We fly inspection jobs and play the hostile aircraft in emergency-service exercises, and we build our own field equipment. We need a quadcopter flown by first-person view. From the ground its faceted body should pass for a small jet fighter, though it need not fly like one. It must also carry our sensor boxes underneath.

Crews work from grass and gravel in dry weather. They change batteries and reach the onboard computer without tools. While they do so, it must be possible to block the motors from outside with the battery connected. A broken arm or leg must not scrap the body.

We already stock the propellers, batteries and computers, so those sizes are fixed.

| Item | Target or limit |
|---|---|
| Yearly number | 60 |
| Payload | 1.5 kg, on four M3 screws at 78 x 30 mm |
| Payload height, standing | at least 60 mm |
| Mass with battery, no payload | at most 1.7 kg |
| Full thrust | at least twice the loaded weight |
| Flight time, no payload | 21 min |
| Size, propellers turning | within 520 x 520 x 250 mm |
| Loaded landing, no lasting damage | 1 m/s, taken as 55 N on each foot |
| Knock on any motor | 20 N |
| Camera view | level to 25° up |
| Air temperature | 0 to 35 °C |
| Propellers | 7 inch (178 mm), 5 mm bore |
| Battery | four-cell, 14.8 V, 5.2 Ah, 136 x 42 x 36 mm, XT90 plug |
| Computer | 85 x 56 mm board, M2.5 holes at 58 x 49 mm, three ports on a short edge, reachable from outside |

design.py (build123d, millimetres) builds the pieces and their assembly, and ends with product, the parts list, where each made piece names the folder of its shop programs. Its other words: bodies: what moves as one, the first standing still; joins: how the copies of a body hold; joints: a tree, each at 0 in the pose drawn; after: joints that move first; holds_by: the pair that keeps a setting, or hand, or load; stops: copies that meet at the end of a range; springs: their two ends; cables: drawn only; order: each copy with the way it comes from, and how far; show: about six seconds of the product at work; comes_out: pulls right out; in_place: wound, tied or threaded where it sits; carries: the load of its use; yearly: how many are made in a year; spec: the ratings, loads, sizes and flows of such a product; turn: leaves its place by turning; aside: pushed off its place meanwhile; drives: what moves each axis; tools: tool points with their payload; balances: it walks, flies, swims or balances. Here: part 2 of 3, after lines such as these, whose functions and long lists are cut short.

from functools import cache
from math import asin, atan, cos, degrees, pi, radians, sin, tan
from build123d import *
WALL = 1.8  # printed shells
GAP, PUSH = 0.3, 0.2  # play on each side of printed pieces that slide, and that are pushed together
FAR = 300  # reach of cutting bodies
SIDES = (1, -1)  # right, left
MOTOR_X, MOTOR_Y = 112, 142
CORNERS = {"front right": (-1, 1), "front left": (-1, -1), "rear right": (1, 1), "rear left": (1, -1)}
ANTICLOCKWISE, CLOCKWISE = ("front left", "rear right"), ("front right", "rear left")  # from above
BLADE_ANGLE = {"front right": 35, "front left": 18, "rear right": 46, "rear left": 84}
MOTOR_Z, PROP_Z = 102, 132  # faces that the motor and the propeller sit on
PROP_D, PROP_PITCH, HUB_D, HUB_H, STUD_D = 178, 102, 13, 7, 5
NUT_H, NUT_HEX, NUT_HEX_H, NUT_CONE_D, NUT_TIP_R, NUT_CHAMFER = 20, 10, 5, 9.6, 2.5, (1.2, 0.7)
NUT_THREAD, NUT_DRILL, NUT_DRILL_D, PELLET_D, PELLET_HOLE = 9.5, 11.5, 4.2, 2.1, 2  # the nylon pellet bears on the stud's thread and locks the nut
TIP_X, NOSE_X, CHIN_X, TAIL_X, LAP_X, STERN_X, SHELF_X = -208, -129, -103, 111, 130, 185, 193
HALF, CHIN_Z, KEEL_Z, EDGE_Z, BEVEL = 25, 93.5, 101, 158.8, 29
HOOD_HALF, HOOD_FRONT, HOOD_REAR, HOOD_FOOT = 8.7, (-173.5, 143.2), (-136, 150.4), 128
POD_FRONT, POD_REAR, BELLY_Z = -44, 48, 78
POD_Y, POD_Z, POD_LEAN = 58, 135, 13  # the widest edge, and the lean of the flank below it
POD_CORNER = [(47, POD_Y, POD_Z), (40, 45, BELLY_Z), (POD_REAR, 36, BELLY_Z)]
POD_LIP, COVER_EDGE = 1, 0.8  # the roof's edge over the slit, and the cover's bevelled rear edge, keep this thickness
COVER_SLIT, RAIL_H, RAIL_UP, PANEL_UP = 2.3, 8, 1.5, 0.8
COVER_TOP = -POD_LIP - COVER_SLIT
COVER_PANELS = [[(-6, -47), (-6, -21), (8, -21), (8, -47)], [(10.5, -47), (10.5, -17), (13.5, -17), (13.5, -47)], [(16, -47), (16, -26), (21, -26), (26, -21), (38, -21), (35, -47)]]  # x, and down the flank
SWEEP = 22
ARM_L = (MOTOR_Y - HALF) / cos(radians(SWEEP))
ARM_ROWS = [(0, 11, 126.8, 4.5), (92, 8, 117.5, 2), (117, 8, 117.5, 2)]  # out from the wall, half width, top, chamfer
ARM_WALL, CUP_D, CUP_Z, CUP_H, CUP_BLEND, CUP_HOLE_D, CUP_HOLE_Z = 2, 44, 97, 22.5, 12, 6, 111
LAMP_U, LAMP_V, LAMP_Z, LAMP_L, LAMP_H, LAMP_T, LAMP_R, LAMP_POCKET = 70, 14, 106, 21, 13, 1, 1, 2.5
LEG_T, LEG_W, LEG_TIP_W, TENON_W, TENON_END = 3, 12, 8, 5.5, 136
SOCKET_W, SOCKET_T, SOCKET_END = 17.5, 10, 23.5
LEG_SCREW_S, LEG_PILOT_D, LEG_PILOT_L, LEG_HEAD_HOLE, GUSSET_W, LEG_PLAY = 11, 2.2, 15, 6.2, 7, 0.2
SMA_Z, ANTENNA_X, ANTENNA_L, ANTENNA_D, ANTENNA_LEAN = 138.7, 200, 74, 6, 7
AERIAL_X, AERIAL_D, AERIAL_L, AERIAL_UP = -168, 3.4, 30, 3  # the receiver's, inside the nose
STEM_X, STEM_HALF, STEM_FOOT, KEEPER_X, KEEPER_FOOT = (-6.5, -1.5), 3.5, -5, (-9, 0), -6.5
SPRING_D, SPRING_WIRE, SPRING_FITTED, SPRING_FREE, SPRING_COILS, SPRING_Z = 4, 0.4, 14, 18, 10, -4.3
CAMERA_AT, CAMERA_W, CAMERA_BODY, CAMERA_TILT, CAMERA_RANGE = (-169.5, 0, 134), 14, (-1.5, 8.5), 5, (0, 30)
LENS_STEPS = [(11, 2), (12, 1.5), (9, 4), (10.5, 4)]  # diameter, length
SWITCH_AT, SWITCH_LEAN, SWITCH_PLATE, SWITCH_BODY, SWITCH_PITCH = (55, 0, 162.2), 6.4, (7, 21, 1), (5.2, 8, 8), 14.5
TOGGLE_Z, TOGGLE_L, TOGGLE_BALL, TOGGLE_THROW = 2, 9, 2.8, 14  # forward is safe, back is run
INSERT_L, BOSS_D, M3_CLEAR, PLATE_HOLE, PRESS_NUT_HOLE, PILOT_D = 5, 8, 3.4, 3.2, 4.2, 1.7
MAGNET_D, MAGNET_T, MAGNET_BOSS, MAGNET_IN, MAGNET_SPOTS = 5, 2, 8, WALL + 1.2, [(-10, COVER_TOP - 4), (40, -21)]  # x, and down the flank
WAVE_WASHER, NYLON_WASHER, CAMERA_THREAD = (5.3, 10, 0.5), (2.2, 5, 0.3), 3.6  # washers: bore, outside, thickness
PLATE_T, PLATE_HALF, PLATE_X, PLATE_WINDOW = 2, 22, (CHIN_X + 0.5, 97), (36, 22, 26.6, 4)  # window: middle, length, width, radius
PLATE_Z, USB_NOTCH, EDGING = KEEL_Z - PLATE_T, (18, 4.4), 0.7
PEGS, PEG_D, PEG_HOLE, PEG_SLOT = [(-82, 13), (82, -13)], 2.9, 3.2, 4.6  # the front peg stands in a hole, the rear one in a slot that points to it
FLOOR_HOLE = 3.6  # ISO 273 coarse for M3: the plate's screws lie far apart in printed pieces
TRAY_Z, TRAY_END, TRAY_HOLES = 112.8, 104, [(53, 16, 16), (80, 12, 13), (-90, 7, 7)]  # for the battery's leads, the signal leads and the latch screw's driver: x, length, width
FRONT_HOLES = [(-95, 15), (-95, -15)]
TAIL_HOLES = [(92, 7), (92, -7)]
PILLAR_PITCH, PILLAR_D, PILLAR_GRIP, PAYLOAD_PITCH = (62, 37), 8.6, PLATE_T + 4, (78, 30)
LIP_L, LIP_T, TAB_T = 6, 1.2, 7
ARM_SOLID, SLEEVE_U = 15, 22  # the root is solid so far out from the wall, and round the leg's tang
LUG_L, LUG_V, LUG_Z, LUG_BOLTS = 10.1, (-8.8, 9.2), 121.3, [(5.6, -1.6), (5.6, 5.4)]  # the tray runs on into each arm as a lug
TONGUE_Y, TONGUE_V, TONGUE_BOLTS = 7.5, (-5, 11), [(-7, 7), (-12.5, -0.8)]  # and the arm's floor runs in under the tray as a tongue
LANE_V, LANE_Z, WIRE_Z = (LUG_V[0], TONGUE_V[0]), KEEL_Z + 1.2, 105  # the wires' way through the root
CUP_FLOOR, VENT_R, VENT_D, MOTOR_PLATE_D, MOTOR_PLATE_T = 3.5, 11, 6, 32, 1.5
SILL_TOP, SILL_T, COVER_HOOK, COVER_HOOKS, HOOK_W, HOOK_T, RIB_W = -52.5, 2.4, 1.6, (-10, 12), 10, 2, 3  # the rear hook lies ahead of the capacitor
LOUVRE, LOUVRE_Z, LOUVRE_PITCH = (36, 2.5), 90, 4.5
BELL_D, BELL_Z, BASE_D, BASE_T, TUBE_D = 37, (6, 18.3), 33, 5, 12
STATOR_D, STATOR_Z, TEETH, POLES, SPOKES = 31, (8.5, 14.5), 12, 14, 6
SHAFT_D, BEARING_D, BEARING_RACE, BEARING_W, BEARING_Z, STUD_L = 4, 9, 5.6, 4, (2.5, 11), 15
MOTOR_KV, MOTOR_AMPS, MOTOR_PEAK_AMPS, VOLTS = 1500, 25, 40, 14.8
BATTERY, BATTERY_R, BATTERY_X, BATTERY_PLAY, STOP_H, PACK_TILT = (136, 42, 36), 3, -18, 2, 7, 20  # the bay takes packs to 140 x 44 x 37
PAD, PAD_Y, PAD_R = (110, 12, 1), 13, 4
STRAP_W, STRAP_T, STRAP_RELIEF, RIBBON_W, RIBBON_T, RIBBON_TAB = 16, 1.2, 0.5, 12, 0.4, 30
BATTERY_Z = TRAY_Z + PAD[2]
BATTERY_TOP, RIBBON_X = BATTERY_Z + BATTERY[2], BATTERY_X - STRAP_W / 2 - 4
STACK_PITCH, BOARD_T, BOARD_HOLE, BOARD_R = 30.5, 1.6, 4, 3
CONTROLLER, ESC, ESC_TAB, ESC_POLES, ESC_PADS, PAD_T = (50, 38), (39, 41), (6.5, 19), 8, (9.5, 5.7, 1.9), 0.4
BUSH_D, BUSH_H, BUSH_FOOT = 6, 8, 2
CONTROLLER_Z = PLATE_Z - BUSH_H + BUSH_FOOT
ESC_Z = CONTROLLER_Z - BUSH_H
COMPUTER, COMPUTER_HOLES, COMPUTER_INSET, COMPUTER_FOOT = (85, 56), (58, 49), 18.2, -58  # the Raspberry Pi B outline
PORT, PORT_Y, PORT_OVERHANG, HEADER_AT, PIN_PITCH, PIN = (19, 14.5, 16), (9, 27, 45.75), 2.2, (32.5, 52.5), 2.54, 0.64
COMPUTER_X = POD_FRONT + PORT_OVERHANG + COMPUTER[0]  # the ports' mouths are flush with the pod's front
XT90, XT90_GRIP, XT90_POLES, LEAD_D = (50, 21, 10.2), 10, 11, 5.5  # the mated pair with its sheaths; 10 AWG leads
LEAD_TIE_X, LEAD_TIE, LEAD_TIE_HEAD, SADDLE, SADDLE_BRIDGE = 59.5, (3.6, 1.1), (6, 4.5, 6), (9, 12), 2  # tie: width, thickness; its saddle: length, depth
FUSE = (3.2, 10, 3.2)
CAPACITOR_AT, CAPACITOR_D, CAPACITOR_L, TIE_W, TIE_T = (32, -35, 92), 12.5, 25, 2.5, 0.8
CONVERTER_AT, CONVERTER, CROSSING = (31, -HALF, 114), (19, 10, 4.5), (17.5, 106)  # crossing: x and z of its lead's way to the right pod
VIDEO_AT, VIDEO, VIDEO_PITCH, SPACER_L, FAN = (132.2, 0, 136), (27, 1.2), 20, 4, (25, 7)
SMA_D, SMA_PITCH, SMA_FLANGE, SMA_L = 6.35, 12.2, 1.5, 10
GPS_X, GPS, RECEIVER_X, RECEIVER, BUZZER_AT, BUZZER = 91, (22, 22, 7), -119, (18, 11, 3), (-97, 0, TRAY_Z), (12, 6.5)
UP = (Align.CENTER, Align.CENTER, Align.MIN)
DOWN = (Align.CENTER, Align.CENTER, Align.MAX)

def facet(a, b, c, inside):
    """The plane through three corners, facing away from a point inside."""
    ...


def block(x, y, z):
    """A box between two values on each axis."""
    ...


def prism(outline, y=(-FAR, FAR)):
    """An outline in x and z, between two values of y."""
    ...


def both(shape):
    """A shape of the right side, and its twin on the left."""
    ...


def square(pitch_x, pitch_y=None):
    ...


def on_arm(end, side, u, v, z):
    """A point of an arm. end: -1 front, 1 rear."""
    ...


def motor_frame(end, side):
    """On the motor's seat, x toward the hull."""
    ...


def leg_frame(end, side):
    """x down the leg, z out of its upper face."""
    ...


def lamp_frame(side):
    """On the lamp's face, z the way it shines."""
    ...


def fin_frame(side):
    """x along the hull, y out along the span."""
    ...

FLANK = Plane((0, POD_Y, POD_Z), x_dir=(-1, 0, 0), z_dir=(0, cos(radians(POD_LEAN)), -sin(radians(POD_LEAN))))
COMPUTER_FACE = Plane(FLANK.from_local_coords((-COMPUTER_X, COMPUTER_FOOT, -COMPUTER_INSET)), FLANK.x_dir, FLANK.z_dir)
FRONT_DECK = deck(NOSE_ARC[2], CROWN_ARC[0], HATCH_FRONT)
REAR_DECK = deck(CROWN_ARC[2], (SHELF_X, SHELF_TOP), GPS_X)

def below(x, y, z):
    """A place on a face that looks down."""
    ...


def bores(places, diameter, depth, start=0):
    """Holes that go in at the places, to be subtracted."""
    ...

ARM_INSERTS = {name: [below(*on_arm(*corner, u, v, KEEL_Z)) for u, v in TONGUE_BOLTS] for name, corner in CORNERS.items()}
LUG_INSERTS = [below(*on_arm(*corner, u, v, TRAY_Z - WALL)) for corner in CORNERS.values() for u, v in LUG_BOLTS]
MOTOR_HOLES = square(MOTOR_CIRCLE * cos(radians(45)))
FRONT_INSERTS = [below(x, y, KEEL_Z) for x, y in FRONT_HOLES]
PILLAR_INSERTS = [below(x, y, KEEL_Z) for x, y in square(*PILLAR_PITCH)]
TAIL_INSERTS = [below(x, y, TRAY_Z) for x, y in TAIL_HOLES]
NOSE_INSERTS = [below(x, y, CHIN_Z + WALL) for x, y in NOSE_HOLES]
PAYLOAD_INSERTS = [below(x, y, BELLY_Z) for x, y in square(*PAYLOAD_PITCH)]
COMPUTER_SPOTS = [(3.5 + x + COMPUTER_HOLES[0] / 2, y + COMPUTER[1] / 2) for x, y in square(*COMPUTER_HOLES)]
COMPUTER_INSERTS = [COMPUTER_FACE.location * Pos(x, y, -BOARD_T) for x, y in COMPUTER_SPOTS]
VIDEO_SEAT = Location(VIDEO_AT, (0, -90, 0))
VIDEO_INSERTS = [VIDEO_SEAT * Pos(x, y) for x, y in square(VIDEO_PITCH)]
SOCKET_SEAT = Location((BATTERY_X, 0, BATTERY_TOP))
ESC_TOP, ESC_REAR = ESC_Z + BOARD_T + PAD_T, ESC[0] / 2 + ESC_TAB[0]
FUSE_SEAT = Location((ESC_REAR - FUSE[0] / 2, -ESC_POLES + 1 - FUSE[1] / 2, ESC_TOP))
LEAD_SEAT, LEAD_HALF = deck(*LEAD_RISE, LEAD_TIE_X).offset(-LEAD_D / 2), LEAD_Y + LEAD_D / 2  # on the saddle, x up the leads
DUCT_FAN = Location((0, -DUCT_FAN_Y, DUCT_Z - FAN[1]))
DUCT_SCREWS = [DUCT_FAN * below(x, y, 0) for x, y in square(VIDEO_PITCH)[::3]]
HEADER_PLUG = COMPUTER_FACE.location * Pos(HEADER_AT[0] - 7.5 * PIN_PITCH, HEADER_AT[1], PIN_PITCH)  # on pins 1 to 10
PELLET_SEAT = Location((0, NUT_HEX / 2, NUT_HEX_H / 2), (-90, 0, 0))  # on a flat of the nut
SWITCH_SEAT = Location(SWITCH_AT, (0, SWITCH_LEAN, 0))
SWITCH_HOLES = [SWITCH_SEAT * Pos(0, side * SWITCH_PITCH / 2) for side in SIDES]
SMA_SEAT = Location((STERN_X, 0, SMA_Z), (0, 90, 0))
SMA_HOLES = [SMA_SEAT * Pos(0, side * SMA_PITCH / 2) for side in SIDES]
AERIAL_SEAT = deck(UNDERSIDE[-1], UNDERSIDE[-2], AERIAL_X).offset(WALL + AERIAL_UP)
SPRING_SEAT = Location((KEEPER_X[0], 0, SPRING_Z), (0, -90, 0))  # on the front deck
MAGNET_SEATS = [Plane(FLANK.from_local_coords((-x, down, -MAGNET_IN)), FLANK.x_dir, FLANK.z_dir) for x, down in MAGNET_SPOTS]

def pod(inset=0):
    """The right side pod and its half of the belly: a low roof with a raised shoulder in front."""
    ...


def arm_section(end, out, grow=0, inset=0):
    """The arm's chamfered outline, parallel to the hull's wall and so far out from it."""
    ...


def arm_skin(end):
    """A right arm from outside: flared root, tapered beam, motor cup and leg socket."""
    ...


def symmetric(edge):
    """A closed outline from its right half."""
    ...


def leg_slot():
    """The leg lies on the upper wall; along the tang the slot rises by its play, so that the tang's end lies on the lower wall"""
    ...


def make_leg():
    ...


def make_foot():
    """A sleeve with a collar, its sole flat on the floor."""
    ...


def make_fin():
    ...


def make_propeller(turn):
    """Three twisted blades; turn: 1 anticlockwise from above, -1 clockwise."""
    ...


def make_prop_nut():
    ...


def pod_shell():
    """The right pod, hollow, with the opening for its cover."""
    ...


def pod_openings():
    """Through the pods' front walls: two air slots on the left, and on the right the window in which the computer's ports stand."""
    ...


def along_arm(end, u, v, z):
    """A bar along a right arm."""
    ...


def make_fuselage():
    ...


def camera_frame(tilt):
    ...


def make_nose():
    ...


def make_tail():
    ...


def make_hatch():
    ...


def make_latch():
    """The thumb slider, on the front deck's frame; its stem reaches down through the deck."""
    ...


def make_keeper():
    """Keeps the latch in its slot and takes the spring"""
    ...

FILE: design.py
def make_belly():
    """The equipment module: the pods' lower part. Nothing is wired to it, so that it comes off by its four screws."""
    floor = BELLY_Z + WALL
    with BuildPart() as belly:
        add(both(pod_shell() & block((-FAR, FAR), (0, FAR), (0, KEEL_Z - GAP))))
        add(block((-FAR, FAR), (-PLATE_HALF - GAP, PLATE_HALF + GAP), (PLATE_Z - EDGING - GAP, FAR)), mode=Mode.SUBTRACT)
        add(pod_openings(), mode=Mode.SUBTRACT)
        foot = COMPUTER_FACE.from_local_coords((0, PORT_Y[0] - PORT[1] / 2 - 1, -BOARD_T - GAP))
        add(block((POD_FRONT, POD_FRONT + WALL), (foot.Y, foot.Y + PORT[2] / 2), (foot.Z, FAR)), mode=Mode.SUBTRACT)  # so that it comes straight down off the ports
        # sills for the covers, notched for the hooks, and cross ribs under the pillars
        with BuildPart(mode=Mode.PRIVATE) as sill:
            add(block((-FAR, -COVER_HOOKS[0] + HOOK_W), (-FAR, SILL_TOP + SILL_T), (-WALL - SILL_T, -WALL)))
            with Locations(*[(-x, SILL_TOP, -WALL) for x in COVER_HOOKS]):
                Box(HOOK_W + 2 * GAP, SILL_T, SILL_T, align=(Align.CENTER, Align.MIN, Align.MAX), mode=Mode.SUBTRACT)
        add(both(pod() & FLANK * sill.part))
        for x in (PILLAR_PITCH[0] / 2, -PILLAR_PITCH[0] / 2):
            add(both(pod(WALL / 2) & block((x - RIB_W / 2, x + RIB_W / 2), (0, FAR), (0, floor + WALL)) & FLANK * block((-FAR, FAR), (-FAR, FAR), (-FAR, -WALL - GAP))))
            add(block((x - RIB_W / 2, x + RIB_W / 2), (-WALL, WALL), (BELLY_Z, floor + WALL)))
        add(COMPUTER_FACE * block((COMPUTER[0] - PORT[0], COMPUTER[0]), (PORT_Y[0] - PORT[1] / 2 - GAP, FAR), (0, PORT[2] + GAP)), mode=Mode.SUBTRACT)
        # screw pillars, and the bosses for a payload
        with Locations(*[(x, y, BELLY_Z) for x, y in square(*PILLAR_PITCH)]):
            Cylinder(PILLAR_D / 2, PLATE_Z - BELLY_Z, align=UP)
        with Locations(*[(x, y, BELLY_Z) for x, y in square(*PAYLOAD_PITCH)]):
            Cylinder(BOSS_D / 2, INSERT_L + 1, align=UP)
        add(bores(PILLAR_INSERTS, M3_CLEAR, 0, FAR) + bores([place * Pos(0, 0, PILLAR_GRIP) for place in PILLAR_INSERTS], 6.2, 0, FAR), mode=Mode.SUBTRACT)
        add(bores(PAYLOAD_INSERTS, 4, INSERT_L + 1), mode=Mode.SUBTRACT)
        # louvres fore and aft, which a payload leaves open
        for x in (POD_FRONT, POD_REAR - WALL):
            with BuildSketch(Plane.YZ.offset(x)):
                with Locations((0, LOUVRE_Z)), GridLocations(0, LOUVRE_PITCH, 1, 3):
                    SlotOverall(*LOUVRE)
            extrude(amount=WALL, mode=Mode.SUBTRACT)
        # slots under the speed controller, and a window for the plugs of the computer's video, camera and audio sockets
        with BuildSketch(Plane.XY.offset(BELLY_Z)):
            with GridLocations(0, 6, 1, 5):
                SlotOverall(*LOUVRE)
            with Locations((COMPUTER_X - 39, COMPUTER_FACE.origin.Y + 2.5)):
                RectangleRounded(42, 13, 2)
        extrude(amount=WALL, mode=Mode.SUBTRACT)
    return belly.part


@cache
def make_right_cover():
    front, rail_foot = -POD_FRONT - WALL - GAP, COVER_TOP - RAIL_H
    rear = facet(*POD_CORNER, FLANK.origin).intersect(FLANK.offset(COVER_EDGE - WALL))
    with BuildPart() as cover:
        add(pod() & FLANK * block((-FAR, front), (-FAR, COVER_TOP), (-WALL, WALL)))
        split(bisect_by=facet(rear.position, rear.position + rear.direction, rear.position + FLANK.z_dir, FLANK.origin), keep=Keep.BOTTOM)
        with BuildSketch(FLANK):
            Polygon((front - 1, COVER_TOP), (-44, COVER_TOP), (-44, rail_foot), (front - 9, rail_foot), align=None)
        extrude(amount=RAIL_UP)
        with BuildSketch(FLANK):
            for panel in COVER_PANELS:
                Polygon(*[(-x, y) for x, y in panel], align=None)
        extrude(amount=PANEL_UP)
        # two keys astride the front magnet's boss, hooks that drop behind the belly's sill, and bosses for the magnets
        with Locations(MAGNET_SEATS[0].offset(MAGNET_IN - WALL).location), GridLocations(MAGNET_BOSS + 2 * GAP + HOOK_T, 0, 2, 1):
            Box(HOOK_T, MAGNET_D, MAGNET_IN - WALL + SILL_T, align=DOWN)
        behind = -WALL - SILL_T - GAP
        for x in COVER_HOOKS:
            add(FLANK * block((-x - HOOK_W / 2, -x + HOOK_W / 2), (SILL_TOP, SILL_TOP + SILL_T), (behind, -WALL)))
            add(FLANK * block((-x - HOOK_W / 2, -x + HOOK_W / 2), (SILL_TOP - COVER_HOOK, SILL_TOP + SILL_T), (behind - HOOK_T, behind)))
        add(bores([seat.location for seat in MAGNET_SEATS], MAGNET_BOSS - GAP, 0, MAGNET_IN - WALL))
        add(bores([seat.location for seat in MAGNET_SEATS], MAGNET_D + GAP, 0, MAGNET_T), mode=Mode.SUBTRACT)
    return cover.part


def left_hand(right):
    with BuildPart() as left:
        add(right)
        mirror(about=Plane.XZ, mode=Mode.REPLACE)
    return left.part


def make_left_cover():
    return left_hand(make_right_cover())


@cache
def right_arm(end):
    seat, leg = motor_frame(end, 1), leg_frame(end, 1)
    with BuildPart() as arm:
        add(arm_skin(end))
        with BuildPart(mode=Mode.SUBTRACT):
            loft([arm_section(end, out, inset=ARM_WALL) for out in (ARM_SOLID, ARM_ROWS[1][0], ARM_ROWS[2][0] - 12)], ruled=True)
            add(along_arm(end, (0, SLEEVE_U), (LANE_V[1], CUP_D), (KEEL_Z, TRAY_Z)), mode=Mode.SUBTRACT)
        # cup: room for the motor, a recess for its clamp plate, and the air hole
        add(bores([seat.location], CUP_D - 2 * ARM_WALL, 0, CUP_H) + bores([seat.offset(-CUP_FLOOR).location], CUP_D - 4 * ARM_WALL, CUP_H), mode=Mode.SUBTRACT)
        add(bores([seat.location * Pos(x, y) for x, y in MOTOR_HOLES], M3_CLEAR, CUP_FLOOR) + bores([seat.location], BEARING_D, CUP_FLOOR), mode=Mode.SUBTRACT)
        add(bores([seat.location * place for place in PolarLocations(VENT_R, 4).local_locations], VENT_D, CUP_FLOOR), mode=Mode.SUBTRACT)  # vents and drains
        add(bores([Location((seat.origin.X, MOTOR_Y, CUP_HOLE_Z), (0, 90, 0))], CUP_HOLE_D, CUP_D / 2 + 1), mode=Mode.SUBTRACT)
        # root: a socket for the fuselage's lug, the wires' lane, and the tongue; floor and tongue are clamped between tray and floor plate
        under_tray = TRAY_Z - WALL
        tongue = along_arm(end, (-HALF, 8), TONGUE_V, (KEEL_Z, under_tray)) & block((-FAR, FAR), (TONGUE_Y, FAR), (0, FAR))
        add(tongue.chamfer(0.6, None, tongue.faces().sort_by(Axis.Y)[0].edges()))
        add(along_arm(end, (-8, LUG_L + PUSH), (LUG_V[0] - PUSH, LUG_V[1] + PUSH), (under_tray, LUG_Z + PUSH)), mode=Mode.SUBTRACT)
        add(along_arm(end, (-8, SLEEVE_U + 4), LANE_V, (LANE_Z, under_tray)), mode=Mode.SUBTRACT)
        add(bores([below(*on_arm(end, 1, u, v, KEEL_Z)) for u, v in TONGUE_BOLTS], 4, under_tray - KEEL_Z), mode=Mode.SUBTRACT)
        add(bores([below(*on_arm(end, 1, u, v, KEEL_Z)) for u, v in LUG_BOLTS], M3_CLEAR, under_tray - KEEL_Z), mode=Mode.SUBTRACT)
        # leg socket: the screw's head passes the lower wall and clamps the leg to the upper one; its pilot runs through, so that the powder comes out
        add(leg * leg_slot(), mode=Mode.SUBTRACT)
        screw = leg.location * below(LEG_SCREW_S, 0, 0)
        add(bores([screw], LEG_HEAD_HOLE, 0, SOCKET_T / 2) + bores([screw], LEG_PILOT_D, LEG_PILOT_L), mode=Mode.SUBTRACT)
        if end < 0:
            with BuildSketch(lamp_frame(1)):
                RectangleRounded(LAMP_L + 0.4, LAMP_H + 0.4, 1)
            extrude(amount=-LAMP_POCKET, mode=Mode.SUBTRACT)
            add(bores([lamp_frame(1).location], 7, LAMP_V - 5), mode=Mode.SUBTRACT)
    return arm.part


def make_front_right_arm():
    return right_arm(-1)


def make_rear_right_arm():
    return right_arm(1)


def make_front_left_arm():
    return left_hand(right_arm(-1))


def make_rear_left_arm():
    return left_hand(right_arm(1))


# ---------------------------------------------------------------- flat pieces
def plate_holes():
    arm_holes = [(place.position.X, place.position.Y) for places in [*ARM_INSERTS.values(), LUG_INSERTS] for place in places]
    return FRONT_HOLES + TAIL_HOLES + square(*PILLAR_PITCH) + arm_holes


def make_floor_plate():
    """The backbone, with an ear under each arm's lug."""
    middle, length, width, radius = PLATE_WINDOW
    (u, near), (_, far) = LUG_BOLTS
    edge, across = LUG_L - u, Vector(PEGS[1]) - Vector(PEGS[0])
    with BuildPart() as plate:
        with BuildSketch() as outline:
            with Locations((sum(PLATE_X) / 2, 0)):
                Rectangle(PLATE_X[1] - PLATE_X[0], 2 * PLATE_HALF)
            for end, side in CORNERS.values():
                ear = [on_arm(end, side, a, b, 0) for a, b in [(-HALF / 2, near - edge), (LUG_L, near - edge), (LUG_L, far + edge), (-HALF / 2, far + edge)]]
                Polygon(*[(p.X, p.Y) for p in ear[::-end * side]], align=None)
            fillet(outline.vertices(), 3)
            with GridLocations(2 * middle, 0, 2, 1):
                RectangleRounded(length, width, radius, mode=Mode.SUBTRACT)
            with Locations(*plate_holes()):
                Circle(FLOOR_HOLE / 2, mode=Mode.SUBTRACT)
            with Locations(PEGS[0]):
                Circle(PEG_HOLE / 2, mode=Mode.SUBTRACT)
            with Locations(PEGS[1]):
                SlotOverall(PEG_SLOT, PEG_HOLE, rotation=degrees(atan(across.Y / across.X)), mode=Mode.SUBTRACT)
            with Locations(*square(STACK_PITCH)):
                Circle(PRESS_NUT_HOLE / 2, mode=Mode.SUBTRACT)
            with Locations((0, -PLATE_HALF)):
                SlotOverall(*USB_NOTCH, mode=Mode.SUBTRACT)
        extrude(amount=PLATE_T)
    return plate.part


def make_motor_plate():
    """Spreads the four screws' load over the cup's nylon floor, and cools it."""
    with BuildPart() as plate:
        with BuildSketch():
            Circle(MOTOR_PLATE_D / 2)
            Circle(BEARING_D / 2, mode=Mode.SUBTRACT)
            with Locations(*MOTOR_HOLES):
                Circle(PLATE_HOLE / 2, mode=Mode.SUBTRACT)
            with PolarLocations(VENT_R, 4):
                Circle(VENT_D / 2, mode=Mode.SUBTRACT)
        extrude(amount=MOTOR_PLATE_T)
    return plate.part


def make_battery_pad():
    with BuildPart() as pad:
        with BuildSketch():
            RectangleRounded(*PAD[:2], PAD_R)
        extrude(amount=PAD[2])
    return pad.part


def make_flight_controller():
    with BuildPart() as board:
        with BuildSketch():
            RectangleRounded(*CONTROLLER, BOARD_R)
            with Locations(*square(STACK_PITCH)):
                Circle(BOARD_HOLE / 2, mode=Mode.SUBTRACT)
        extrude(amount=BOARD_T)
    return board.part


def make_lamp_board():
    with BuildPart() as board:
        with BuildSketch():
            RectangleRounded(LAMP_L, LAMP_H, LAMP_R)
        extrude(amount=LAMP_T)
    return board.part


def make_latch_spring():
    with BuildPart() as spring:
        Cylinder(SPRING_D / 2, SPRING_FITTED, align=UP)
        Hole(SPRING_D / 2 - SPRING_WIRE)
    return spring.part


# ---------------------------------------------------------------- the bought motor, part by part
def ring(bore, outside, z):
    with BuildPart() as part:
        with BuildSketch(Plane.XY.offset(z[0])):
            Circle(outside / 2)
            Circle(bore / 2, mode=Mode.SUBTRACT)
        extrude(amount=z[1] - z[0])
    return part.part


def make_motor_base():
    top = BEARING_Z[1] + BEARING_W
    with BuildPart() as base:
        Cylinder(BASE_D / 2, BASE_T, align=UP)
        Cylinder(TUBE_D / 2, top, align=UP)
        Hole(BEARING_D / 2 - 0.7)
        Cylinder(BEARING_D / 2, BEARING_Z[0] + BEARING_W, align=UP, mode=Mode.SUBTRACT)
        with Locations((0, 0, top)):
            Cylinder(BEARING_D / 2, BEARING_W, align=DOWN, mode=Mode.SUBTRACT)
        with Locations(*MOTOR_HOLES):
            Hole(3 / 2)
        with PolarLocations(VENT_R, 4):
            Hole(3.5)
    return base.part


@cache
def make_motor_stator():
    with BuildPart() as stator:
        with BuildSketch(Plane.XY.offset(STATOR_Z[0])):
            Circle(STATOR_D / 2)
            Circle(STATOR_D / 2 - 1, mode=Mode.SUBTRACT)
            with PolarLocations(STATOR_D / 2, TEETH, 180 / TEETH):
                Rectangle(3, 1.6, mode=Mode.SUBTRACT)
            Circle(TUBE_D / 2 + 2)
            with PolarLocations(STATOR_D / 2 - 0.5, TEETH):
                Rectangle(8, 2.2, align=(Align.MAX, Align.CENTER))
            Circle(TUBE_D / 2, mode=Mode.SUBTRACT)
        extrude(amount=STATOR_Z[1] - STATOR_Z[0])
    return stator.part


def make_motor_winding():
    with BuildPart() as coil:
        for radius, width, height in [(TUBE_D / 2 + 2.2, 3.9, 9.4), (STATOR_D / 2 - 0.4, 7.2, 11)]:
            with BuildSketch(Plane((radius, 0, sum(STATOR_Z) / 2), x_dir=(0, 1, 0), z_dir=(1, 0, 0))):
                RectangleRounded(width, height, 0.35 * width)
        loft()
        add(make_motor_stator(), mode=Mode.SUBTRACT)
    with BuildPart() as winding:
        with PolarLocations(0, TEETH):
            add(coil.part)
        add(ring(TUBE_D + 6, TUBE_D + 8, (STATOR_Z[0] - 2.4, STATOR_Z[0] - 1)))  # the links between the coils
    return winding.part


def make_motor_bell():
    seat, race_top, rim = PROP_Z - MOTOR_Z, BEARING_Z[1] + BEARING_W, BELL_D / 2
    with BuildPart() as bell:
        with BuildSketch(Plane.XZ):
            with BuildLine():
                Polyline((0, BEARING_Z[0]), (SHAFT_D / 2, BEARING_Z[0]), (SHAFT_D / 2, race_top), (BEARING_RACE / 2, race_top), (BEARING_RACE / 2, race_top + 1), (7, race_top + 2.5), (7, race_top + 6.5), (5.5, race_top + 8),
                         (5.5, seat), (STUD_D / 2, seat), (STUD_D / 2, seat + STUD_L - 0.5), (STUD_D / 2 - 0.5, seat + STUD_L), (0, seat + STUD_L), close=True)
            make_face()
        revolve(axis=Axis.Z)
        add(ring(BELL_D - 2, BELL_D, BELL_Z))
        add(ring(BELL_D - 3.4, BELL_D, (BELL_Z[1] - 1.2, BELL_Z[1])))
        with PolarLocations(0, SPOKES):
            add(prism([(6, race_top + 3.5), (rim - 1, BELL_Z[1] - 1), (rim - 1, BELL_Z[1]), (6, race_top + 6.5)], (-0.9, 0.9)))
        with Locations((0, 0, sum(STATOR_Z) / 2)), PolarLocations(STATOR_D / 2 + 0.3, POLES):
            Box(1.9, 5.6, 7, align=(Align.MIN, Align.CENTER, Align.CENTER))  # magnets
        with Locations((0, 0, BEARING_Z[0])):
            Cylinder(2.5 / 2, 6, align=UP, mode=Mode.SUBTRACT)
    return bell.part


def make_bell_screw():
    """With its washer, which bears on the lower bearing's inner ring."""
    with BuildPart() as screw:
        Cylinder(BEARING_RACE / 2, 0.5, align=UP)
        Cylinder(2.3, 2, align=UP)
        Cylinder(2.5 / 2, 5, align=DOWN)
    return screw.part


def make_outer_ring():
    return ring(BEARING_RACE + 0.2, BEARING_D, (0, BEARING_W))


def make_inner_ring():
    return ring(SHAFT_D, BEARING_RACE, (0, BEARING_W))

# ---------------------------------------------------------------- other bought units
def make_camera():
    with BuildPart() as camera:
        add(block(CAMERA_BODY, *[(-CAMERA_W / 2, CAMERA_W / 2)] * 2))
        fillet(camera.edges().filter_by(Axis.X), 1)
        reach = -CAMERA_BODY[0]
        for diameter, length in LENS_STEPS:
            with BuildSketch(Plane.ZY.offset(reach)):
                Circle(diameter / 2)
            extrude(amount=length)
            reach += length
        chamfer(camera.faces().sort_by(Axis.X)[0].edges(), 0.6)
        with Locations(Plane.ZY.offset(reach).location):
            Cone(2, 3.4, 1.2, align=DOWN, mode=Mode.SUBTRACT)
        add(block((CAMERA_BODY[0] - 0.5, 0), (-CAMERA_W / 2, CAMERA_W / 2), (-2, 2)))
        add(bores([Pos(0, side * CAMERA_W / 2) * Rot(-90 * side, 0, 0) for side in SIDES], 2, CAMERA_THREAD), mode=Mode.SUBTRACT)
    return camera.part


def make_speed_controller():
    """Battery pads on a tab at the rear, harness socket in front, and the motors' pads along both sides of the underside."""
    with BuildPart() as esc:
        with BuildSketch():
            RectangleRounded(*ESC, BOARD_R)
            with Locations((ESC[0] / 2, 0)):
                RectangleRounded(2 * ESC_TAB[0], ESC_TAB[1], 1)
            with Locations(*square(STACK_PITCH)):
                Circle(BOARD_HOLE / 2, mode=Mode.SUBTRACT)
        extrude(amount=BOARD_T)
        with Locations((0, 0, BOARD_T)):
            with GridLocations(4, 8, 6, 4):
                Box(3.3, 3.3, 1, align=UP)  # 24 transistors
            with Locations((0, 0, 1)):
                Box(24, 34, 1.5, align=UP)  # heat spreader
            with Locations(*[(ESC_REAR - 4, side * (ESC_POLES / 2 + 1)) for side in SIDES]):
                Box(8, 7, PAD_T, align=UP)
            with Locations((-ESC[0] / 2 + 2.15, 0)):
                Box(4.3, 10, 2.9, align=UP)  # harness socket
        with GridLocations(8, 0, 4, 1):
            Box(5, 5, 0.9, align=DOWN)  # a processor for each channel
        with Locations(*[(end * x, side * (ESC[1] / 2 - 2)) for end in SIDES for side in SIDES for x in ESC_PADS]):
            Box(2.8, 4, PAD_T, align=DOWN)
    return esc.part


def make_edging():
    """A rubber channel round a window of the floor plate."""
    _, length, width, radius = PLATE_WINDOW
    with BuildPart() as edging:
        for grow, thick, mode in [(EDGING, PLATE_T + 2 * EDGING, Mode.ADD), (-EDGING, FAR, Mode.SUBTRACT)]:
            with BuildSketch():
                RectangleRounded(length + 2 * grow, width + 2 * grow, radius + grow)
            extrude(amount=thick / 2, both=True, mode=mode)
        with BuildSketch():
            Rectangle(FAR, FAR)
            RectangleRounded(length, width, radius, mode=Mode.SUBTRACT)
        extrude(amount=PLATE_T / 2, both=True, mode=Mode.SUBTRACT)
    return edging.part


def make_bush():
    with BuildPart() as bush:
        add(ring(3, BUSH_D, (0, BUSH_H)))
        add(ring(BOARD_HOLE, 2 * BUSH_D, (BUSH_FOOT, BUSH_FOOT + BOARD_T)), mode=Mode.SUBTRACT)
    return bush.part


def make_computer():
    with BuildPart() as computer:
        with BuildSketch():
            RectangleRounded(*COMPUTER, BOARD_R, align=Align.MIN)
            with Locations(*COMPUTER_SPOTS):
                Circle(2.75 / 2, mode=Mode.SUBTRACT)
        extrude(amount=-BOARD_T)
        # processor, hub, power, video, camera, audio and display sockets
        for x, y, *size in [(27, 31, 14, 14, 2.4), (56, 35, 9, 9, 1), (10.6, 3, 8, 5.6, 3), (32, 5.6, 15, 11, 6.5), (45, 11.5, 4, 22, 5.5), (53.5, 6.5, 7, 12, 6), (4, 28, 4, 22, 5.5)]:
            with Locations((x, y)):
                Box(*size, align=UP)
        with Locations(HEADER_AT):
            Box(20 * PIN_PITCH, 2 * PIN_PITCH, PIN_PITCH, align=UP)
            with GridLocations(PIN_PITCH, PIN_PITCH, 20, 2):
                Box(PIN, PIN, 8.5, align=UP)
        with Locations((5.5, COMPUTER[1] / 2, -BOARD_T)):
            Box(16, 12, 1.4, align=DOWN)  # memory card in its holder
    return computer.part


def make_header_plug():
    with BuildPart() as plug:
        Box(5 * PIN_PITCH, 2 * PIN_PITCH, 8.5, align=UP)
        with GridLocations(PIN_PITCH, PIN_PITCH, 5, 2):
            Box(PIN - 0.02, PIN, 7, align=UP, mode=Mode.SUBTRACT)
    return plug.part


def make_computer_port():
    with BuildPart() as port:
        Box(*PORT, align=(Align.MAX, Align.CENTER, Align.MIN))
        with Locations((0, 0, PORT[2] / 4), (0, 0, PORT[2] * 3 / 4)):
            Box(18, 12.5, 5.2, mode=Mode.SUBTRACT)
    return port.part


def make_battery():
    with BuildPart() as battery:
        Box(*BATTERY, align=UP)
        fillet(battery.edges(), BATTERY_R)
    return battery.part


def make_strap():
    """Under the tray, round the pack, and over the connector that lies on it; the origin is on the tray's underside."""
    half, top = BATTERY[1] / 2, BATTERY_TOP - TRAY_Z + WALL
    over = Vector(XT90[1] / 2 - half + BATTERY_R, XT90[2] + BATTERY_R)  # from the centre of the pack's round edge to the connector's corner
    turn = atan(-over.X / over.Y) + asin(BATTERY_R / over.length)
    shoulder = top - BATTERY_R + BATTERY_R * tan(turn / 2)
    with BuildSketch(Plane.YZ) as inside:
        Polygon(*[(y, z) for z, y in symmetric([(0, half), (shoulder, half), (top + XT90[2], XT90[1] / 2)])][::-1], align=None)
        fillet(inside.vertices().group_by(Axis.Y)[1], BATTERY_R)
    with BuildPart() as strap:
        extrude(offset(inside.sketch, STRAP_T, mode=Mode.PRIVATE), STRAP_W / 2, both=True)
        extrude(inside.sketch, STRAP_W / 2, both=True, mode=Mode.SUBTRACT)
        with Locations(Location((0, -half, shoulder), (90 - degrees(turn), 0, 0)) * Pos(0, 8, STRAP_T)):
            Box(STRAP_W + 4, 9, 2, align=UP)  # buckle
    return strap.part


def make_ribbon():
    """Sewn to the strap under the tray; it lies under the pack's front half and over its end, which a pull on the tab lifts out of the bay."""
    front, low, bend = BATTERY_X - BATTERY[0] / 2, TRAY_Z - WALL - STRAP_T, RIBBON_X + RIBBON_T / 2
    near = [(front + RIBBON_TAB, BATTERY_TOP), (front, BATTERY_TOP), (front, TRAY_Z + RIBBON_T), (bend, TRAY_Z + RIBBON_T), (bend, low), (BATTERY_X + STRAP_W / 2, low)]
    sides = [(0, 1), (-1, 1), (-1, -1), (-1, -1), (-1, -1), (0, -1)]
    return prism(near + [(x + a * RIBBON_T, z + b * RIBBON_T) for (x, z), (a, b) in zip(near, sides)][::-1], (-RIBBON_W / 2, RIBBON_W / 2))


def xt90_shell(x, inset):
    """The keyed outline of an XT90, between two stations."""
    with BuildPart() as shell:
        add(block(x, (inset - XT90[1] / 2, XT90[1] / 2 - inset), (inset, XT90[2] - inset)))
        chamfer(shell.edges().filter_by(Axis.X).group_by(Axis.Y)[-1], 2.4 - 0.6 * inset)
    return shell.part


def make_battery_socket():
    with BuildPart() as socket:
        add(xt90_shell((-XT90_GRIP / 2, XT90[0] / 2), 0))
        add(xt90_shell((-XT90_GRIP, XT90_GRIP / 2), 1), mode=Mode.SUBTRACT)
    return socket.part


def make_battery_plug():
    with BuildPart() as plug:
        add(xt90_shell((-XT90_GRIP / 2, XT90_GRIP / 2), 0.98))
        add(xt90_shell((-XT90[0] / 2, -XT90_GRIP / 2), 0))
    return plug.part


def make_fuse():
    with BuildPart() as fuse:
        Box(*FUSE, align=UP)
        fillet(fuse.edges().filter_by(Axis.Y), 0.8)
    return fuse.part


def make_capacitor():
    with BuildPart() as can:
        Cylinder(CAPACITOR_D / 2, CAPACITOR_L, rotation=(0, 90, 0))
        fillet(can.edges().filter_by(GeomType.CIRCLE), 0.8)
    return can.part


def make_cable_tie():
    reach = GAP - HALF - CAPACITOR_AT[1]
    with BuildPart() as tie:
        for grow, mode in [(TIE_T, Mode.ADD), (0, Mode.SUBTRACT)]:
            with BuildSketch(Plane.YZ):
                Circle(CAPACITOR_D / 2 + grow)
                Rectangle(reach + grow, CAPACITOR_D + 2 * grow, align=(Align.MIN, Align.CENTER))
            extrude(amount=TIE_W / 2, both=True, mode=mode)
        with Locations((0, reach / 2, -CAPACITOR_D / 2 - TIE_T)):
            Box(4.5, 4.5, 3, align=DOWN)
    return tie.part


def make_lead_tie():
    """Round both leads and the saddle's bridge; the origin is on the saddle."""
    width, thick = LEAD_TIE
    with BuildSketch(Plane.YZ) as inside:
        with Locations((0, -SADDLE_BRIDGE)):
            Rectangle(2 * LEAD_HALF, SADDLE_BRIDGE + LEAD_D, align=(Align.CENTER, Align.MIN))
        fillet(inside.vertices().group_by(Axis.Y)[-1], LEAD_D / 2)
    with BuildPart() as tie:
        extrude(offset(inside.sketch, thick, mode=Mode.PRIVATE), width / 2, both=True)
        extrude(inside.sketch, width / 2, both=True, mode=Mode.SUBTRACT)
        with Locations((0, LEAD_HALF, LEAD_D / 2)):
            Box(*LEAD_TIE_HEAD, align=(Align.CENTER, Align.MIN, Align.CENTER))
    return tie.part


def module(size, chip):
    """A small board in a sleeve, with its largest part standing out."""
    with BuildPart() as unit:
        Box(*size[:2], size[2] - chip[2], align=UP)
        fillet(unit.edges().filter_by(Axis.Z), 1)
        with Locations((0, 0, size[2])):
            Box(*chip, align=DOWN)
    return unit.part


def make_converter():
    return module(CONVERTER, (7, 7, 2))


def make_receiver():
    return module(RECEIVER, (6, 6, 1))


def make_satellite_receiver():
    return module(GPS, (16, 16, 2))


def make_buzzer():
    with BuildPart() as buzzer:
        Cylinder(BUZZER[0] / 2, BUZZER[1], align=UP)
        with Locations((0, 0, BUZZER[1])):
            Hole(1, 2)
    return buzzer.part


def make_switch():
    with BuildPart() as switch:
        with BuildSketch():
            RectangleRounded(*SWITCH_PLATE[:2], 2)
            with GridLocations(0, SWITCH_PITCH, 1, 2):
                Circle(1.2, mode=Mode.SUBTRACT)
        extrude(amount=SWITCH_PLATE[2])
        Box(*SWITCH_BODY, align=DOWN)
        Cylinder(2.2, 3, align=UP)
        with Locations((0, 0, TOGGLE_Z)):
            Sphere(TOGGLE_BALL / 2 + 0.05, mode=Mode.SUBTRACT)
    return switch.part


def make_toggle():
    with BuildPart() as toggle:
        Sphere(TOGGLE_BALL / 2)
        Cone(0.7, 1.1, TOGGLE_L, align=UP)
    return toggle.part


def make_video_transmitter():
    with BuildPart() as transmitter:
        with BuildSketch():
            RectangleRounded(VIDEO[0], VIDEO[0], 2)
            with Locations(*square(VIDEO_PITCH)):
                Circle(1.1, mode=Mode.SUBTRACT)
        extrude(amount=VIDEO[1])
        Box(13, 13, 2, align=DOWN)  # shield
        with Locations((0, 0, VIDEO[1])), GridLocations(2.6, 0, 6, 1):
            Box(1, 22, 3, align=UP)  # cooling fins
    return transmitter.part


def make_spacer():
    return ring(2.2, 4, (0, SPACER_L))


def make_fan():
    side, thick = FAN
    with BuildPart() as fan:
        with BuildSketch():
            RectangleRounded(side, side, 2)
            Circle(side / 2 - 1, mode=Mode.SUBTRACT)
            with Locations(*square(VIDEO_PITCH)):
                Circle(1.2, mode=Mode.SUBTRACT)
        extrude(amount=thick)
        Cylinder(5.5, thick - 0.5, align=UP)
        Box(side - 1, 1.5, 1, align=UP)
        with Locations((0, 0, thick / 2 + 0.3)), PolarLocations(8, 7):
            Box(6, 5, 0.6, rotation=(40, 0, 0))
    return fan.part


def make_antenna_socket():
    """SMA jack, 1/4-36, with a two-hole flange."""
    with BuildPart() as jack:
        with BuildSketch():
            SlotCenterToCenter(SMA_PITCH, 4.6, rotation=90)
            Circle(4)
            with GridLocations(0, SMA_PITCH, 1, 2):
                Circle(1.2, mode=Mode.SUBTRACT)
        extrude(amount=SMA_FLANGE)
        Cylinder(SMA_D / 2, SMA_L, align=UP)
        Cylinder(2, 8, align=DOWN)
    return jack.part


def make_antenna():
    """A rod with an elbow; the origin is on the stern, x along the socket."""
    elbow = ANTENNA_X - STERN_X
    with BuildPart() as antenna:
        with BuildSketch(Plane.YZ.offset(SMA_L - 5.5)):
            Circle(4.1)
        extrude(amount=7.5)
        with Locations((elbow, 0, 0)):
            Sphere(4)
        with BuildPart() as rod:
            with Locations(Location((elbow, 0, 0), (0, ANTENNA_LEAN, 0))):
                Cone(ANTENNA_D / 2 + 0.3, ANTENNA_D / 2 - 0.2, ANTENNA_L, align=UP)
            fillet(rod.faces().sort_by(Axis.Z)[-1].edges(), 2)
        with BuildSketch(Plane.YZ):
            Circle(SMA_D / 2)
        extrude(amount=SMA_L, mode=Mode.SUBTRACT)
    return antenna.part


def make_aerial():
    """The receiver's sleeve dipole."""
    with BuildPart() as aerial:
        Cylinder(AERIAL_D / 2, AERIAL_L, rotation=(0, 90, 0))
        fillet(aerial.edges().filter_by(GeomType.CIRCLE), 0.8)
    return aerial.part


# ---------------------------------------------------------------- standard parts
def make_screw(d, length, head_d, head_h, head="cap"):
    """head: cap or button (hexagon socket), pan (cross recess), or tapping (a pan head and a pointed shank)."""
    with BuildPart() as screw:
        Cylinder(head_d / 2, head_h, align=UP)
        fillet(screw.faces().sort_by(Axis.Z)[-1].edges(), 0.1 * d if head == "cap" else 0.55 * head_h + 0.45 * (head == "button"))
        with BuildSketch(Plane.XY.offset(head_h)):
            if head in ("cap", "button"):
                RegularPolygon((0.4 if head == "cap" else 1 / 3) * d, 6, major_radius=False)
            else:
                Rectangle(d, 0.25 * d)
                Rectangle(0.25 * d, d)
        extrude(amount=-0.55 * head_h, mode=Mode.SUBTRACT)
        Cylinder(d / 2, length, align=DOWN)
        chamfer(screw.faces().sort_by(Axis.Z)[0].edges(), (0.4 if head == "tapping" else 0.12) * d)
    return screw.part


def make_m3_button(length):
    return make_screw(3, length, 5.7, 1.65, "button")


def make_washer(bore, outside, thickness):
    return ring(bore, outside, (0, thickness))


def make_insert(d, length):
    return ring(d, d + 1, (-length, 0))


def make_press_nut():
    with BuildPart() as nut:
        Cylinder(6.3 / 2, 1.5, align=UP)
        Cylinder(PRESS_NUT_HOLE / 2, 0.9, align=DOWN)
        Hole(3 / 2)
    return nut.part


def make_pellet():
    """As set: it ends level with the nut's thread, as the stud squeezes it back"""
    with BuildPart() as pellet:
        Cylinder(PELLET_D / 2, (NUT_HEX - STUD_D) / 2, align=DOWN)
    return pellet.part


def make_magnet():
    with BuildPart() as magnet:
        Cylinder(MAGNET_D / 2, MAGNET_T, align=UP)
        chamfer(magnet.edges().filter_by(GeomType.CIRCLE), 0.15)
    return magnet.part


# ---------------------------------------------------------------- the assembly
MOTORS = [motor_frame(*corner).location for corner in CORNERS.values()]
LEGS = [leg_frame(*corner).location for corner in CORNERS.values()]
PROPELLERS = {name: Location((end * MOTOR_X, side * MOTOR_Y, PROP_Z), BLADE_ANGLE[name]) for name, (end, side) in CORNERS.items()}
ARM_PLACES = [place for places in ARM_INSERTS.values() for place in places]
FLANKS = [FLANK, Plane((0, -POD_Y, POD_Z), x_dir=(1, 0, 0), z_dir=(0, -FLANK.z_dir.Y, FLANK.z_dir.Z))]
MAGNETS = [flank.location * Pos(-side * x, down, -MAGNET_IN) for side, flank in zip(SIDES, FLANKS) for x, down in MAGNET_SPOTS]
LAMPS = [lamp_frame(side).offset(-LAMP_POCKET) for side in SIDES]
NUT_SEAT = Pos(0, 0, HUB_H + WAVE_WASHER[2])
CAMERA = camera_frame(CAMERA_TILT)
CAMERA_PIVOTS = [CAMERA * Pos(0, side * HOOD_HALF) * Rot(-90 * side, 0, 0) for side in SIDES]
TOGGLE = SWITCH_SEAT * Location((0, 0, TOGGLE_Z), (0, -TOGGLE_THROW, 0))
RECEIVER_Z = CHIN_Z + WALL + TAB_T

if __name__ == "__main__":
    leg, foot, fin, prop_nut, lamp = make_leg(), make_foot(), make_fin(), make_prop_nut(), make_lamp_board()
    base, stator, winding, bell, bell_screw = make_motor_base(), make_motor_stator(), make_motor_winding(), make_motor_bell(), make_bell_screw()
    outer_ring, inner_ring, bush, port, spacer, magnet, press_nut = make_outer_ring(), make_inner_ring(), make_bush(), make_computer_port(), make_spacer(), make_magnet(), make_press_nut()
    insert_m3, insert_m25, insert_m2 = make_insert(3, INSERT_L), make_insert(2.5, 4), make_insert(2, 4)
    motor_plate, pellet, pad, edging, fan = make_motor_plate(), make_pellet(), make_battery_pad(), make_edging(), make_fan()
    m3x8, m3x10, m3x12, m3x18, m3x20 = [make_m3_button(length) for length in (8, 10, 12, 18, 20)]
    leg_screw, fan_screw = make_screw(2.9, 13, 5.5, 2.4, "tapping"), make_screw(2.2, 13, 4.2, 1.8, "tapping")
    washer_m2, washer_m5 = make_washer(*NYLON_WASHER), make_washer(*WAVE_WASHER)
    m25x6, m2x5, m2x16, tapping = make_screw(2.5, 6, 4.5, 2.5), make_screw(2, 5, 4, 1.6, "pan"), make_screw(2, 16, 3.8, 2), make_screw(2.2, 6.5, 4.2, 1.8, "tapping")
    assembly = Compound(children=[
        Location() * make_fuselage(),  # Fuselage-1
        Location() * make_nose(),  # Nose-1
        Location() * make_tail(),  # Tail-1
        Location() * make_hatch(),  # Hatch-1
        Location() * make_belly(),  # Belly module-1
        Location() * make_right_cover(),  # Right cover-1
        Location() * make_left_cover(),  # Left cover-1
        Location() * make_front_right_arm(),  # Front right arm-1
        Location() * make_front_left_arm(),  # Front left arm-1
        Location() * make_rear_right_arm(),  # Rear right arm-1
        Location() * make_rear_left_arm(),  # Rear left arm-1
        Location((0, 0, PLATE_Z)) * make_floor_plate(),  # Floor plate-1
        *[Location((end * PLATE_WINDOW[0], 0, PLATE_Z + PLATE_T / 2)) * edging for end in SIDES],  # Window edging
        *[place * leg for place in LEGS],  # Leg
        *[place * foot for place in LEGS],  # Foot
        *[fin_frame(side).location * fin for side in SIDES],  # Fin
        FRONT_DECK.location * make_latch(),  # Latch-1
        FRONT_DECK.location * make_keeper(),  # Latch keeper-1
        FRONT_DECK.location * SPRING_SEAT * make_latch_spring(),  # Latch spring-1
        FRONT_DECK.location * below(sum(STEM_X) / 2, 0, KEEPER_FOOT) * tapping,  # Latch screw-1
        *[place * base for place in MOTORS],  # Motor base
        *[place * stator for place in MOTORS],  # Motor stator
        *[place * winding for place in MOTORS],  # Motor winding
        *[place * Pos(0, 0, z) * outer_ring for place in MOTORS for z in BEARING_Z],  # Bearing outer ring
        *[place * Pos(0, 0, z) * inner_ring for place in MOTORS for z in BEARING_Z],  # Bearing inner ring
        *[place * bell for place in MOTORS],  # Motor bell
        *[place * below(0, 0, BEARING_Z[0]) * bell_screw for place in MOTORS],  # Bell screw
        *[place * below(0, 0, -CUP_FLOOR) * motor_plate for place in MOTORS],  # Motor plate
        *[place * below(x, y, -CUP_FLOOR - MOTOR_PLATE_T) * m3x10 for place in MOTORS for x, y in MOTOR_HOLES],  # Motor screw
        *[PROPELLERS[name] * make_propeller(1) for name in ANTICLOCKWISE],  # Anticlockwise propeller
        *[PROPELLERS[name] * make_propeller(-1) for name in CLOCKWISE],  # Clockwise propeller
        *[place * Pos(0, 0, HUB_H) * washer_m5 for place in PROPELLERS.values()],  # Propeller washer
        *[place * NUT_SEAT * prop_nut for place in PROPELLERS.values()],  # Right-hand nut
        *[place * NUT_SEAT * PELLET_SEAT * pellet for place in PROPELLERS.values()],  # Lock pellet
        *[face.location * lamp for face in LAMPS],  # Lamp board
        CAMERA * make_camera(),  # Camera-1
        *[place * washer_m2 for place in CAMERA_PIVOTS],  # Camera washer
        *[place * Pos(0, 0, NYLON_WASHER[2]) * m2x5 for place in CAMERA_PIVOTS],  # Camera screw
        Location((0, 0, CONTROLLER_Z)) * make_flight_controller(),  # Flight controller-1
        Location((0, 0, ESC_Z)) * make_speed_controller(),  # Speed controller-1
        *[Location((x, y, z - BUSH_FOOT)) * bush for z in (CONTROLLER_Z, ESC_Z) for x, y in square(STACK_PITCH)],  # Damping bush
        *[below(x, y, ESC_Z - BUSH_FOOT) * m3x20 for x, y in square(STACK_PITCH)],  # Stack screw
        *[Location((x, y, KEEL_Z)) * press_nut for x, y in square(STACK_PITCH)],  # Stack nut
        COMPUTER_FACE.location * make_computer(),  # Computer-1
        *[COMPUTER_FACE.location * Pos(COMPUTER[0] + PORT_OVERHANG, y) * port for y in PORT_Y],  # Computer port
        HEADER_PLUG * make_header_plug(),  # Computer plug-1
        *[place * insert_m25 for place in COMPUTER_INSERTS],  # Computer insert
        *[place * Pos(0, 0, BOARD_T) * m25x6 for place in COMPUTER_INSERTS],  # Computer screw
        *[Location((BATTERY_X, side * PAD_Y, TRAY_Z)) * pad for side in SIDES],  # Battery pad
        Location((BATTERY_X, 0, BATTERY_Z)) * make_battery(),  # Battery-1
        Location((BATTERY_X, 0, TRAY_Z - WALL)) * make_strap(),  # Battery strap-1
        Location() * make_ribbon(),  # Lift ribbon-1
        SOCKET_SEAT * make_battery_plug(),  # Battery plug-1
        SOCKET_SEAT * make_battery_socket(),  # Battery socket-1
        FUSE_SEAT * make_fuse(),  # Fuse-1
        Location(CAPACITOR_AT) * make_capacitor(),  # Capacitor-1
        Location(CAPACITOR_AT) * make_cable_tie(),  # Cable tie-1
        LEAD_SEAT.location * make_lead_tie(),  # Lead tie-1
        Location(CONVERTER_AT, (90, 0, 0)) * make_converter(),  # Converter-1
        Location((RECEIVER_X, 0, RECEIVER_Z)) * make_receiver(),  # Radio receiver-1
        AERIAL_SEAT.location * make_aerial(),  # Receiver antenna-1
        REAR_DECK.offset(-WALL - GPS[2]).location * make_satellite_receiver(),  # Satellite receiver-1
        Location(BUZZER_AT) * make_buzzer(),  # Buzzer-1
        SWITCH_SEAT * make_switch(),  # Safety switch-1
        TOGGLE * make_toggle(),  # Switch lever-1
        *[place * Pos(0, 0, SWITCH_PLATE[2]) * tapping for place in SWITCH_HOLES],  # Switch screw
        VIDEO_SEAT * make_video_transmitter(),  # Video transmitter-1
        *[place * insert_m2 for place in VIDEO_INSERTS],  # Video insert
        *[place * Pos(0, 0, VIDEO[1]) * spacer for place in VIDEO_INSERTS],  # Fan spacer
        VIDEO_SEAT * Pos(0, 0, VIDEO[1] + SPACER_L) * fan,  # Fan-1
        DUCT_FAN * fan,  # Fan-2
        *[place * fan_screw for place in DUCT_SCREWS],  # Fan screw
        *[place * Pos(0, 0, VIDEO[1] + SPACER_L + FAN[1]) * m2x16 for place in VIDEO_INSERTS],  # Video screw
        SMA_SEAT * make_antenna_socket(),  # Antenna socket-1
        *[place * Pos(0, 0, SMA_FLANGE) * tapping for place in SMA_HOLES],  # Antenna screw
        Location((STERN_X, 0, SMA_Z)) * make_antenna(),  # Video antenna-1
        *[place * Pos(0, 0, -MAGNET_T) * magnet for place in MAGNETS],  # Pod magnet
        *[place * magnet for place in MAGNETS],  # Cover magnet
        *[place * insert_m3 for place in ARM_PLACES],  # Arm insert
        *[place * insert_m3 for place in FRONT_INSERTS + PILLAR_INSERTS + LUG_INSERTS],  # Fuselage insert
        *[place * insert_m3 for place in NOSE_INSERTS],  # Nose insert
        *[place * insert_m3 for place in TAIL_INSERTS],  # Tail insert
        *[place * insert_m3 for place in PAYLOAD_INSERTS],  # Payload insert
        *[place * Pos(0, 0, PLATE_T) * m3x8 for place in ARM_PLACES + FRONT_INSERTS],  # Plate screw
        *[place * Pos(0, 0, TRAY_Z - WALL - PLATE_Z) * m3x18 for place in LUG_INSERTS],  # Root screw
        *[place * Pos(0, 0, TRAY_Z - PLATE_Z) * m3x20 for place in TAIL_INSERTS],  # Tail screw
        *[place * Pos(0, 0, WALL) * m3x8 for place in NOSE_INSERTS],  # Nose screw
        *[place * Pos(0, 0, PILLAR_GRIP) * m3x12 for place in PILLAR_INSERTS],  # Belly screw
        *[place * below(LEG_SCREW_S, 0, -LEG_T / 2) * leg_screw for place in LEGS],  # Leg screw
    ])


# ---------------------------------------------------------------- the product
def xyz(vector):
    return [round(value, 4) for value in Vector(vector)]


def copies(piece, count, group=0):
    """The names of so many copies; group picks the second, third ... set of that size."""
    return [f"{piece}-{group * count + k + 1}" for k in range(count)]


def joined(many, one, how):
    return [[copy, one, how] for copy in many]


def put(what, way=None, travel=30):
    step = {"put": [what] if isinstance(what, str) else what}
    return step if way is None else {**step, "from": xyz(way), "travel": travel}


def put_by(what, *moves):
    return {"put": [what] if isinstance(what, str) else what, "path": [xyz(move) for move in moves]}


def thread(d, pitch, start, end, male=False):
    return {"male": male, "d": d, "pitch": pitch, "from": xyz(start), "to": xyz(end)}


def cable(d, colour, *corners, body="frame"):
    """Straight runs from corner to corner, with bends of a little over three diameters' radius; body: the one that its end is on."""
    corners, radius = [Vector(corner) for corner in corners], 3.05 * d
    ways = [(b - a).normalized() for a, b in zip(corners, corners[1:])]
    stations = [(corners[0], ways[0])]
    for corner, into, out in zip(corners[1:], ways, ways[1:]):
        half = radians(into.get_angle(out)) / 2
        middle = [(corner + (out - into).normalized() * radius * (1 / cos(half) - 1), (into + out).normalized())] if half > pi / 8 else []
        stations += [(corner - into * radius * tan(half), into), *middle, (corner + out * radius * tan(half), out)]
    through = [["frame", xyz(at), xyz(way)] for at, way in stations] + [[body, xyz(corners[-1]), xyz(ways[-1])]]
    return {"d": d, "finish": f"{colour} rubber", "through": through}


def printed(folder, finish="#37353d paint"):
    return {"folder": folder, "material": "PA12", "finish": finish}


def anodised(folder, alloy="6061-T6", **more):
    return {"folder": folder, "material": f"aluminium {alloy}", "finish": BLACK_ALUMINIUM, **more}


def unit(name, material, finish, grams, **more):
    return {"bought": name, "material": material, "finish": finish, "grams": grams, **more}


def standard(name, finish="blackened steel"):
    return {"bought": name, "finish": finish}


X, Y, Z = Vector(1, 0, 0), Vector(0, 1, 0), Vector(0, 0, 1)
BLACK_ALUMINIUM = "#1c1c1e anodised aluminium"
MOTOR = f"brushless outrunner motor 3106, {MOTOR_KV} rpm/V, {VOLTS} V {MOTOR_PEAK_AMPS} A, right-hand M5 stud"
PACK = f"lithium polymer battery 4S {VOLTS} V 5200 mAh 35C, 136 x 42 x 36, with XT90 lead and balance plug"
SBC = "single-board computer 85 x 56, 5 V 6 W"
SWITCH = "subminiature toggle switch on a plate, 28 V 0.4 A"
PAYLOAD_KG, THRUST, LANDING, KNOCK = 1.5, 16, 55, 20  # newtons: a rotor at full throttle, a foot in a loaded landing at 1 m/s, a knock on a motor
TORQUE_PER_AMP = 60 / (2 * pi * MOTOR_KV)
ARMS = [f"{name.capitalize()} arm-1" for name in CORNERS]
BLADES = ["Clockwise propeller-1", "Anticlockwise propeller-1", "Anticlockwise propeller-2", "Clockwise propeller-2"]
NUTS, PELLETS = copies("Right-hand nut", 4), copies("Lock pellet", 4)
COVERS = ["Right cover-1", "Left cover-1"]


def stator_parts(k):
    return [f"Motor base-{k + 1}", f"Motor stator-{k + 1}", f"Motor winding-{k + 1}", *copies("Bearing outer ring", 2, k)]


def rotor_parts(k):
    return [f"Motor bell-{k + 1}", f"Bell screw-{k + 1}", *copies("Bearing inner ring", 2, k)]


def arm_steps(k, corner):
    leg = leg_frame(*corner)
    steps = [put(ARMS[k]), put(copies("Arm insert", 2, k), -Z), put(stator_parts(k) + rotor_parts(k), Z), put(f"Motor plate-{k + 1}", -Z), put(copies("Motor screw", 4, k), -Z),
             put(f"Leg-{k + 1}", leg.x_dir), put(f"Leg screw-{k + 1}", -leg.z_dir), put(f"Foot-{k + 1}", leg.x_dir)]
    return steps + [put(f"Lamp board-{k + 1}", LAMPS[k].z_dir)] if corner[0] < 0 else steps


# Wiring
PHASE_D, PHASE_PITCH = 2.2, 2.3  # 18 AWG
SOCKET_Z, RUN_Z, BOARD_END = CONTROLLER_Z + BOARD_T + 1.5, 104, CONTROLLER[0] / 2
RISER_X, PHASE_X, SIGNAL_X = 30.5, 34, TRAY_HOLES[1][0]  # where signal leads and phase wires pass the floor plate, and the rear leads the tray


def in_lane(end, side, v, y, z):
    """Where a wire that comes along the hull at y meets the line of an arm's lane."""
    return on_arm(end, side, (y - HALF + v * sin(radians(SWEEP))) / cos(radians(SWEEP)), v, z)


def phase_wire(end, side, k):
    """From a pad under the speed controller, up through the floor plate and along the arm to the motor; the three lie one over the other in the arm's root."""
    x, y, low, z = end * ESC_PADS[k], 10.6 - PHASE_PITCH * k, ESC_Z - PAD_T - PHASE_D / 2, LANE_Z + 1.2 + PHASE_PITCH * k
    wide, v, across = y + 0.8, LANE_V[0] + 1.2, PHASE_PITCH * (k - 1)
    return cable(PHASE_D, "black", (x, side * (ESC[1] / 2 - 2), low), (x, side * y, low), (end * PHASE_X, side * wide, low), (end * PHASE_X, side * wide, z), in_lane(end, side, v, wide, z),
                 on_arm(end, side, SLEEVE_U + 1, v, z), on_arm(end, side, 30, v + 2.6, z + 2.4), on_arm(end, side, 45, 0.75 * across - 3, WIRE_Z + 2 + 0.75 * across),
                 on_arm(end, side, 60, across, WIRE_Z), on_arm(end, side, ARM_L - BASE_D / 2, across, WIRE_Z))


def rising(end, y, lane, z=RUN_Z):
    """From a socket of the flight controller up through the floor plate's window."""
    return [(end * BOARD_END, y, SOCKET_Z), (end * RISER_X, y, SOCKET_Z), (end * (RISER_X + 2), lane, z)]


def aft(y, lane, z=RUN_Z - 1):
    """On past the battery's leads and between the rear arms' tongues, to under the hole in the tray."""
    wide = 6.9 if lane >= 0 else -6.9
    return [*rising(1, y, lane, z + 2.5), (43, wide, z), (50, wide, z), (58, lane, z), (SIGNAL_X, lane, z)]
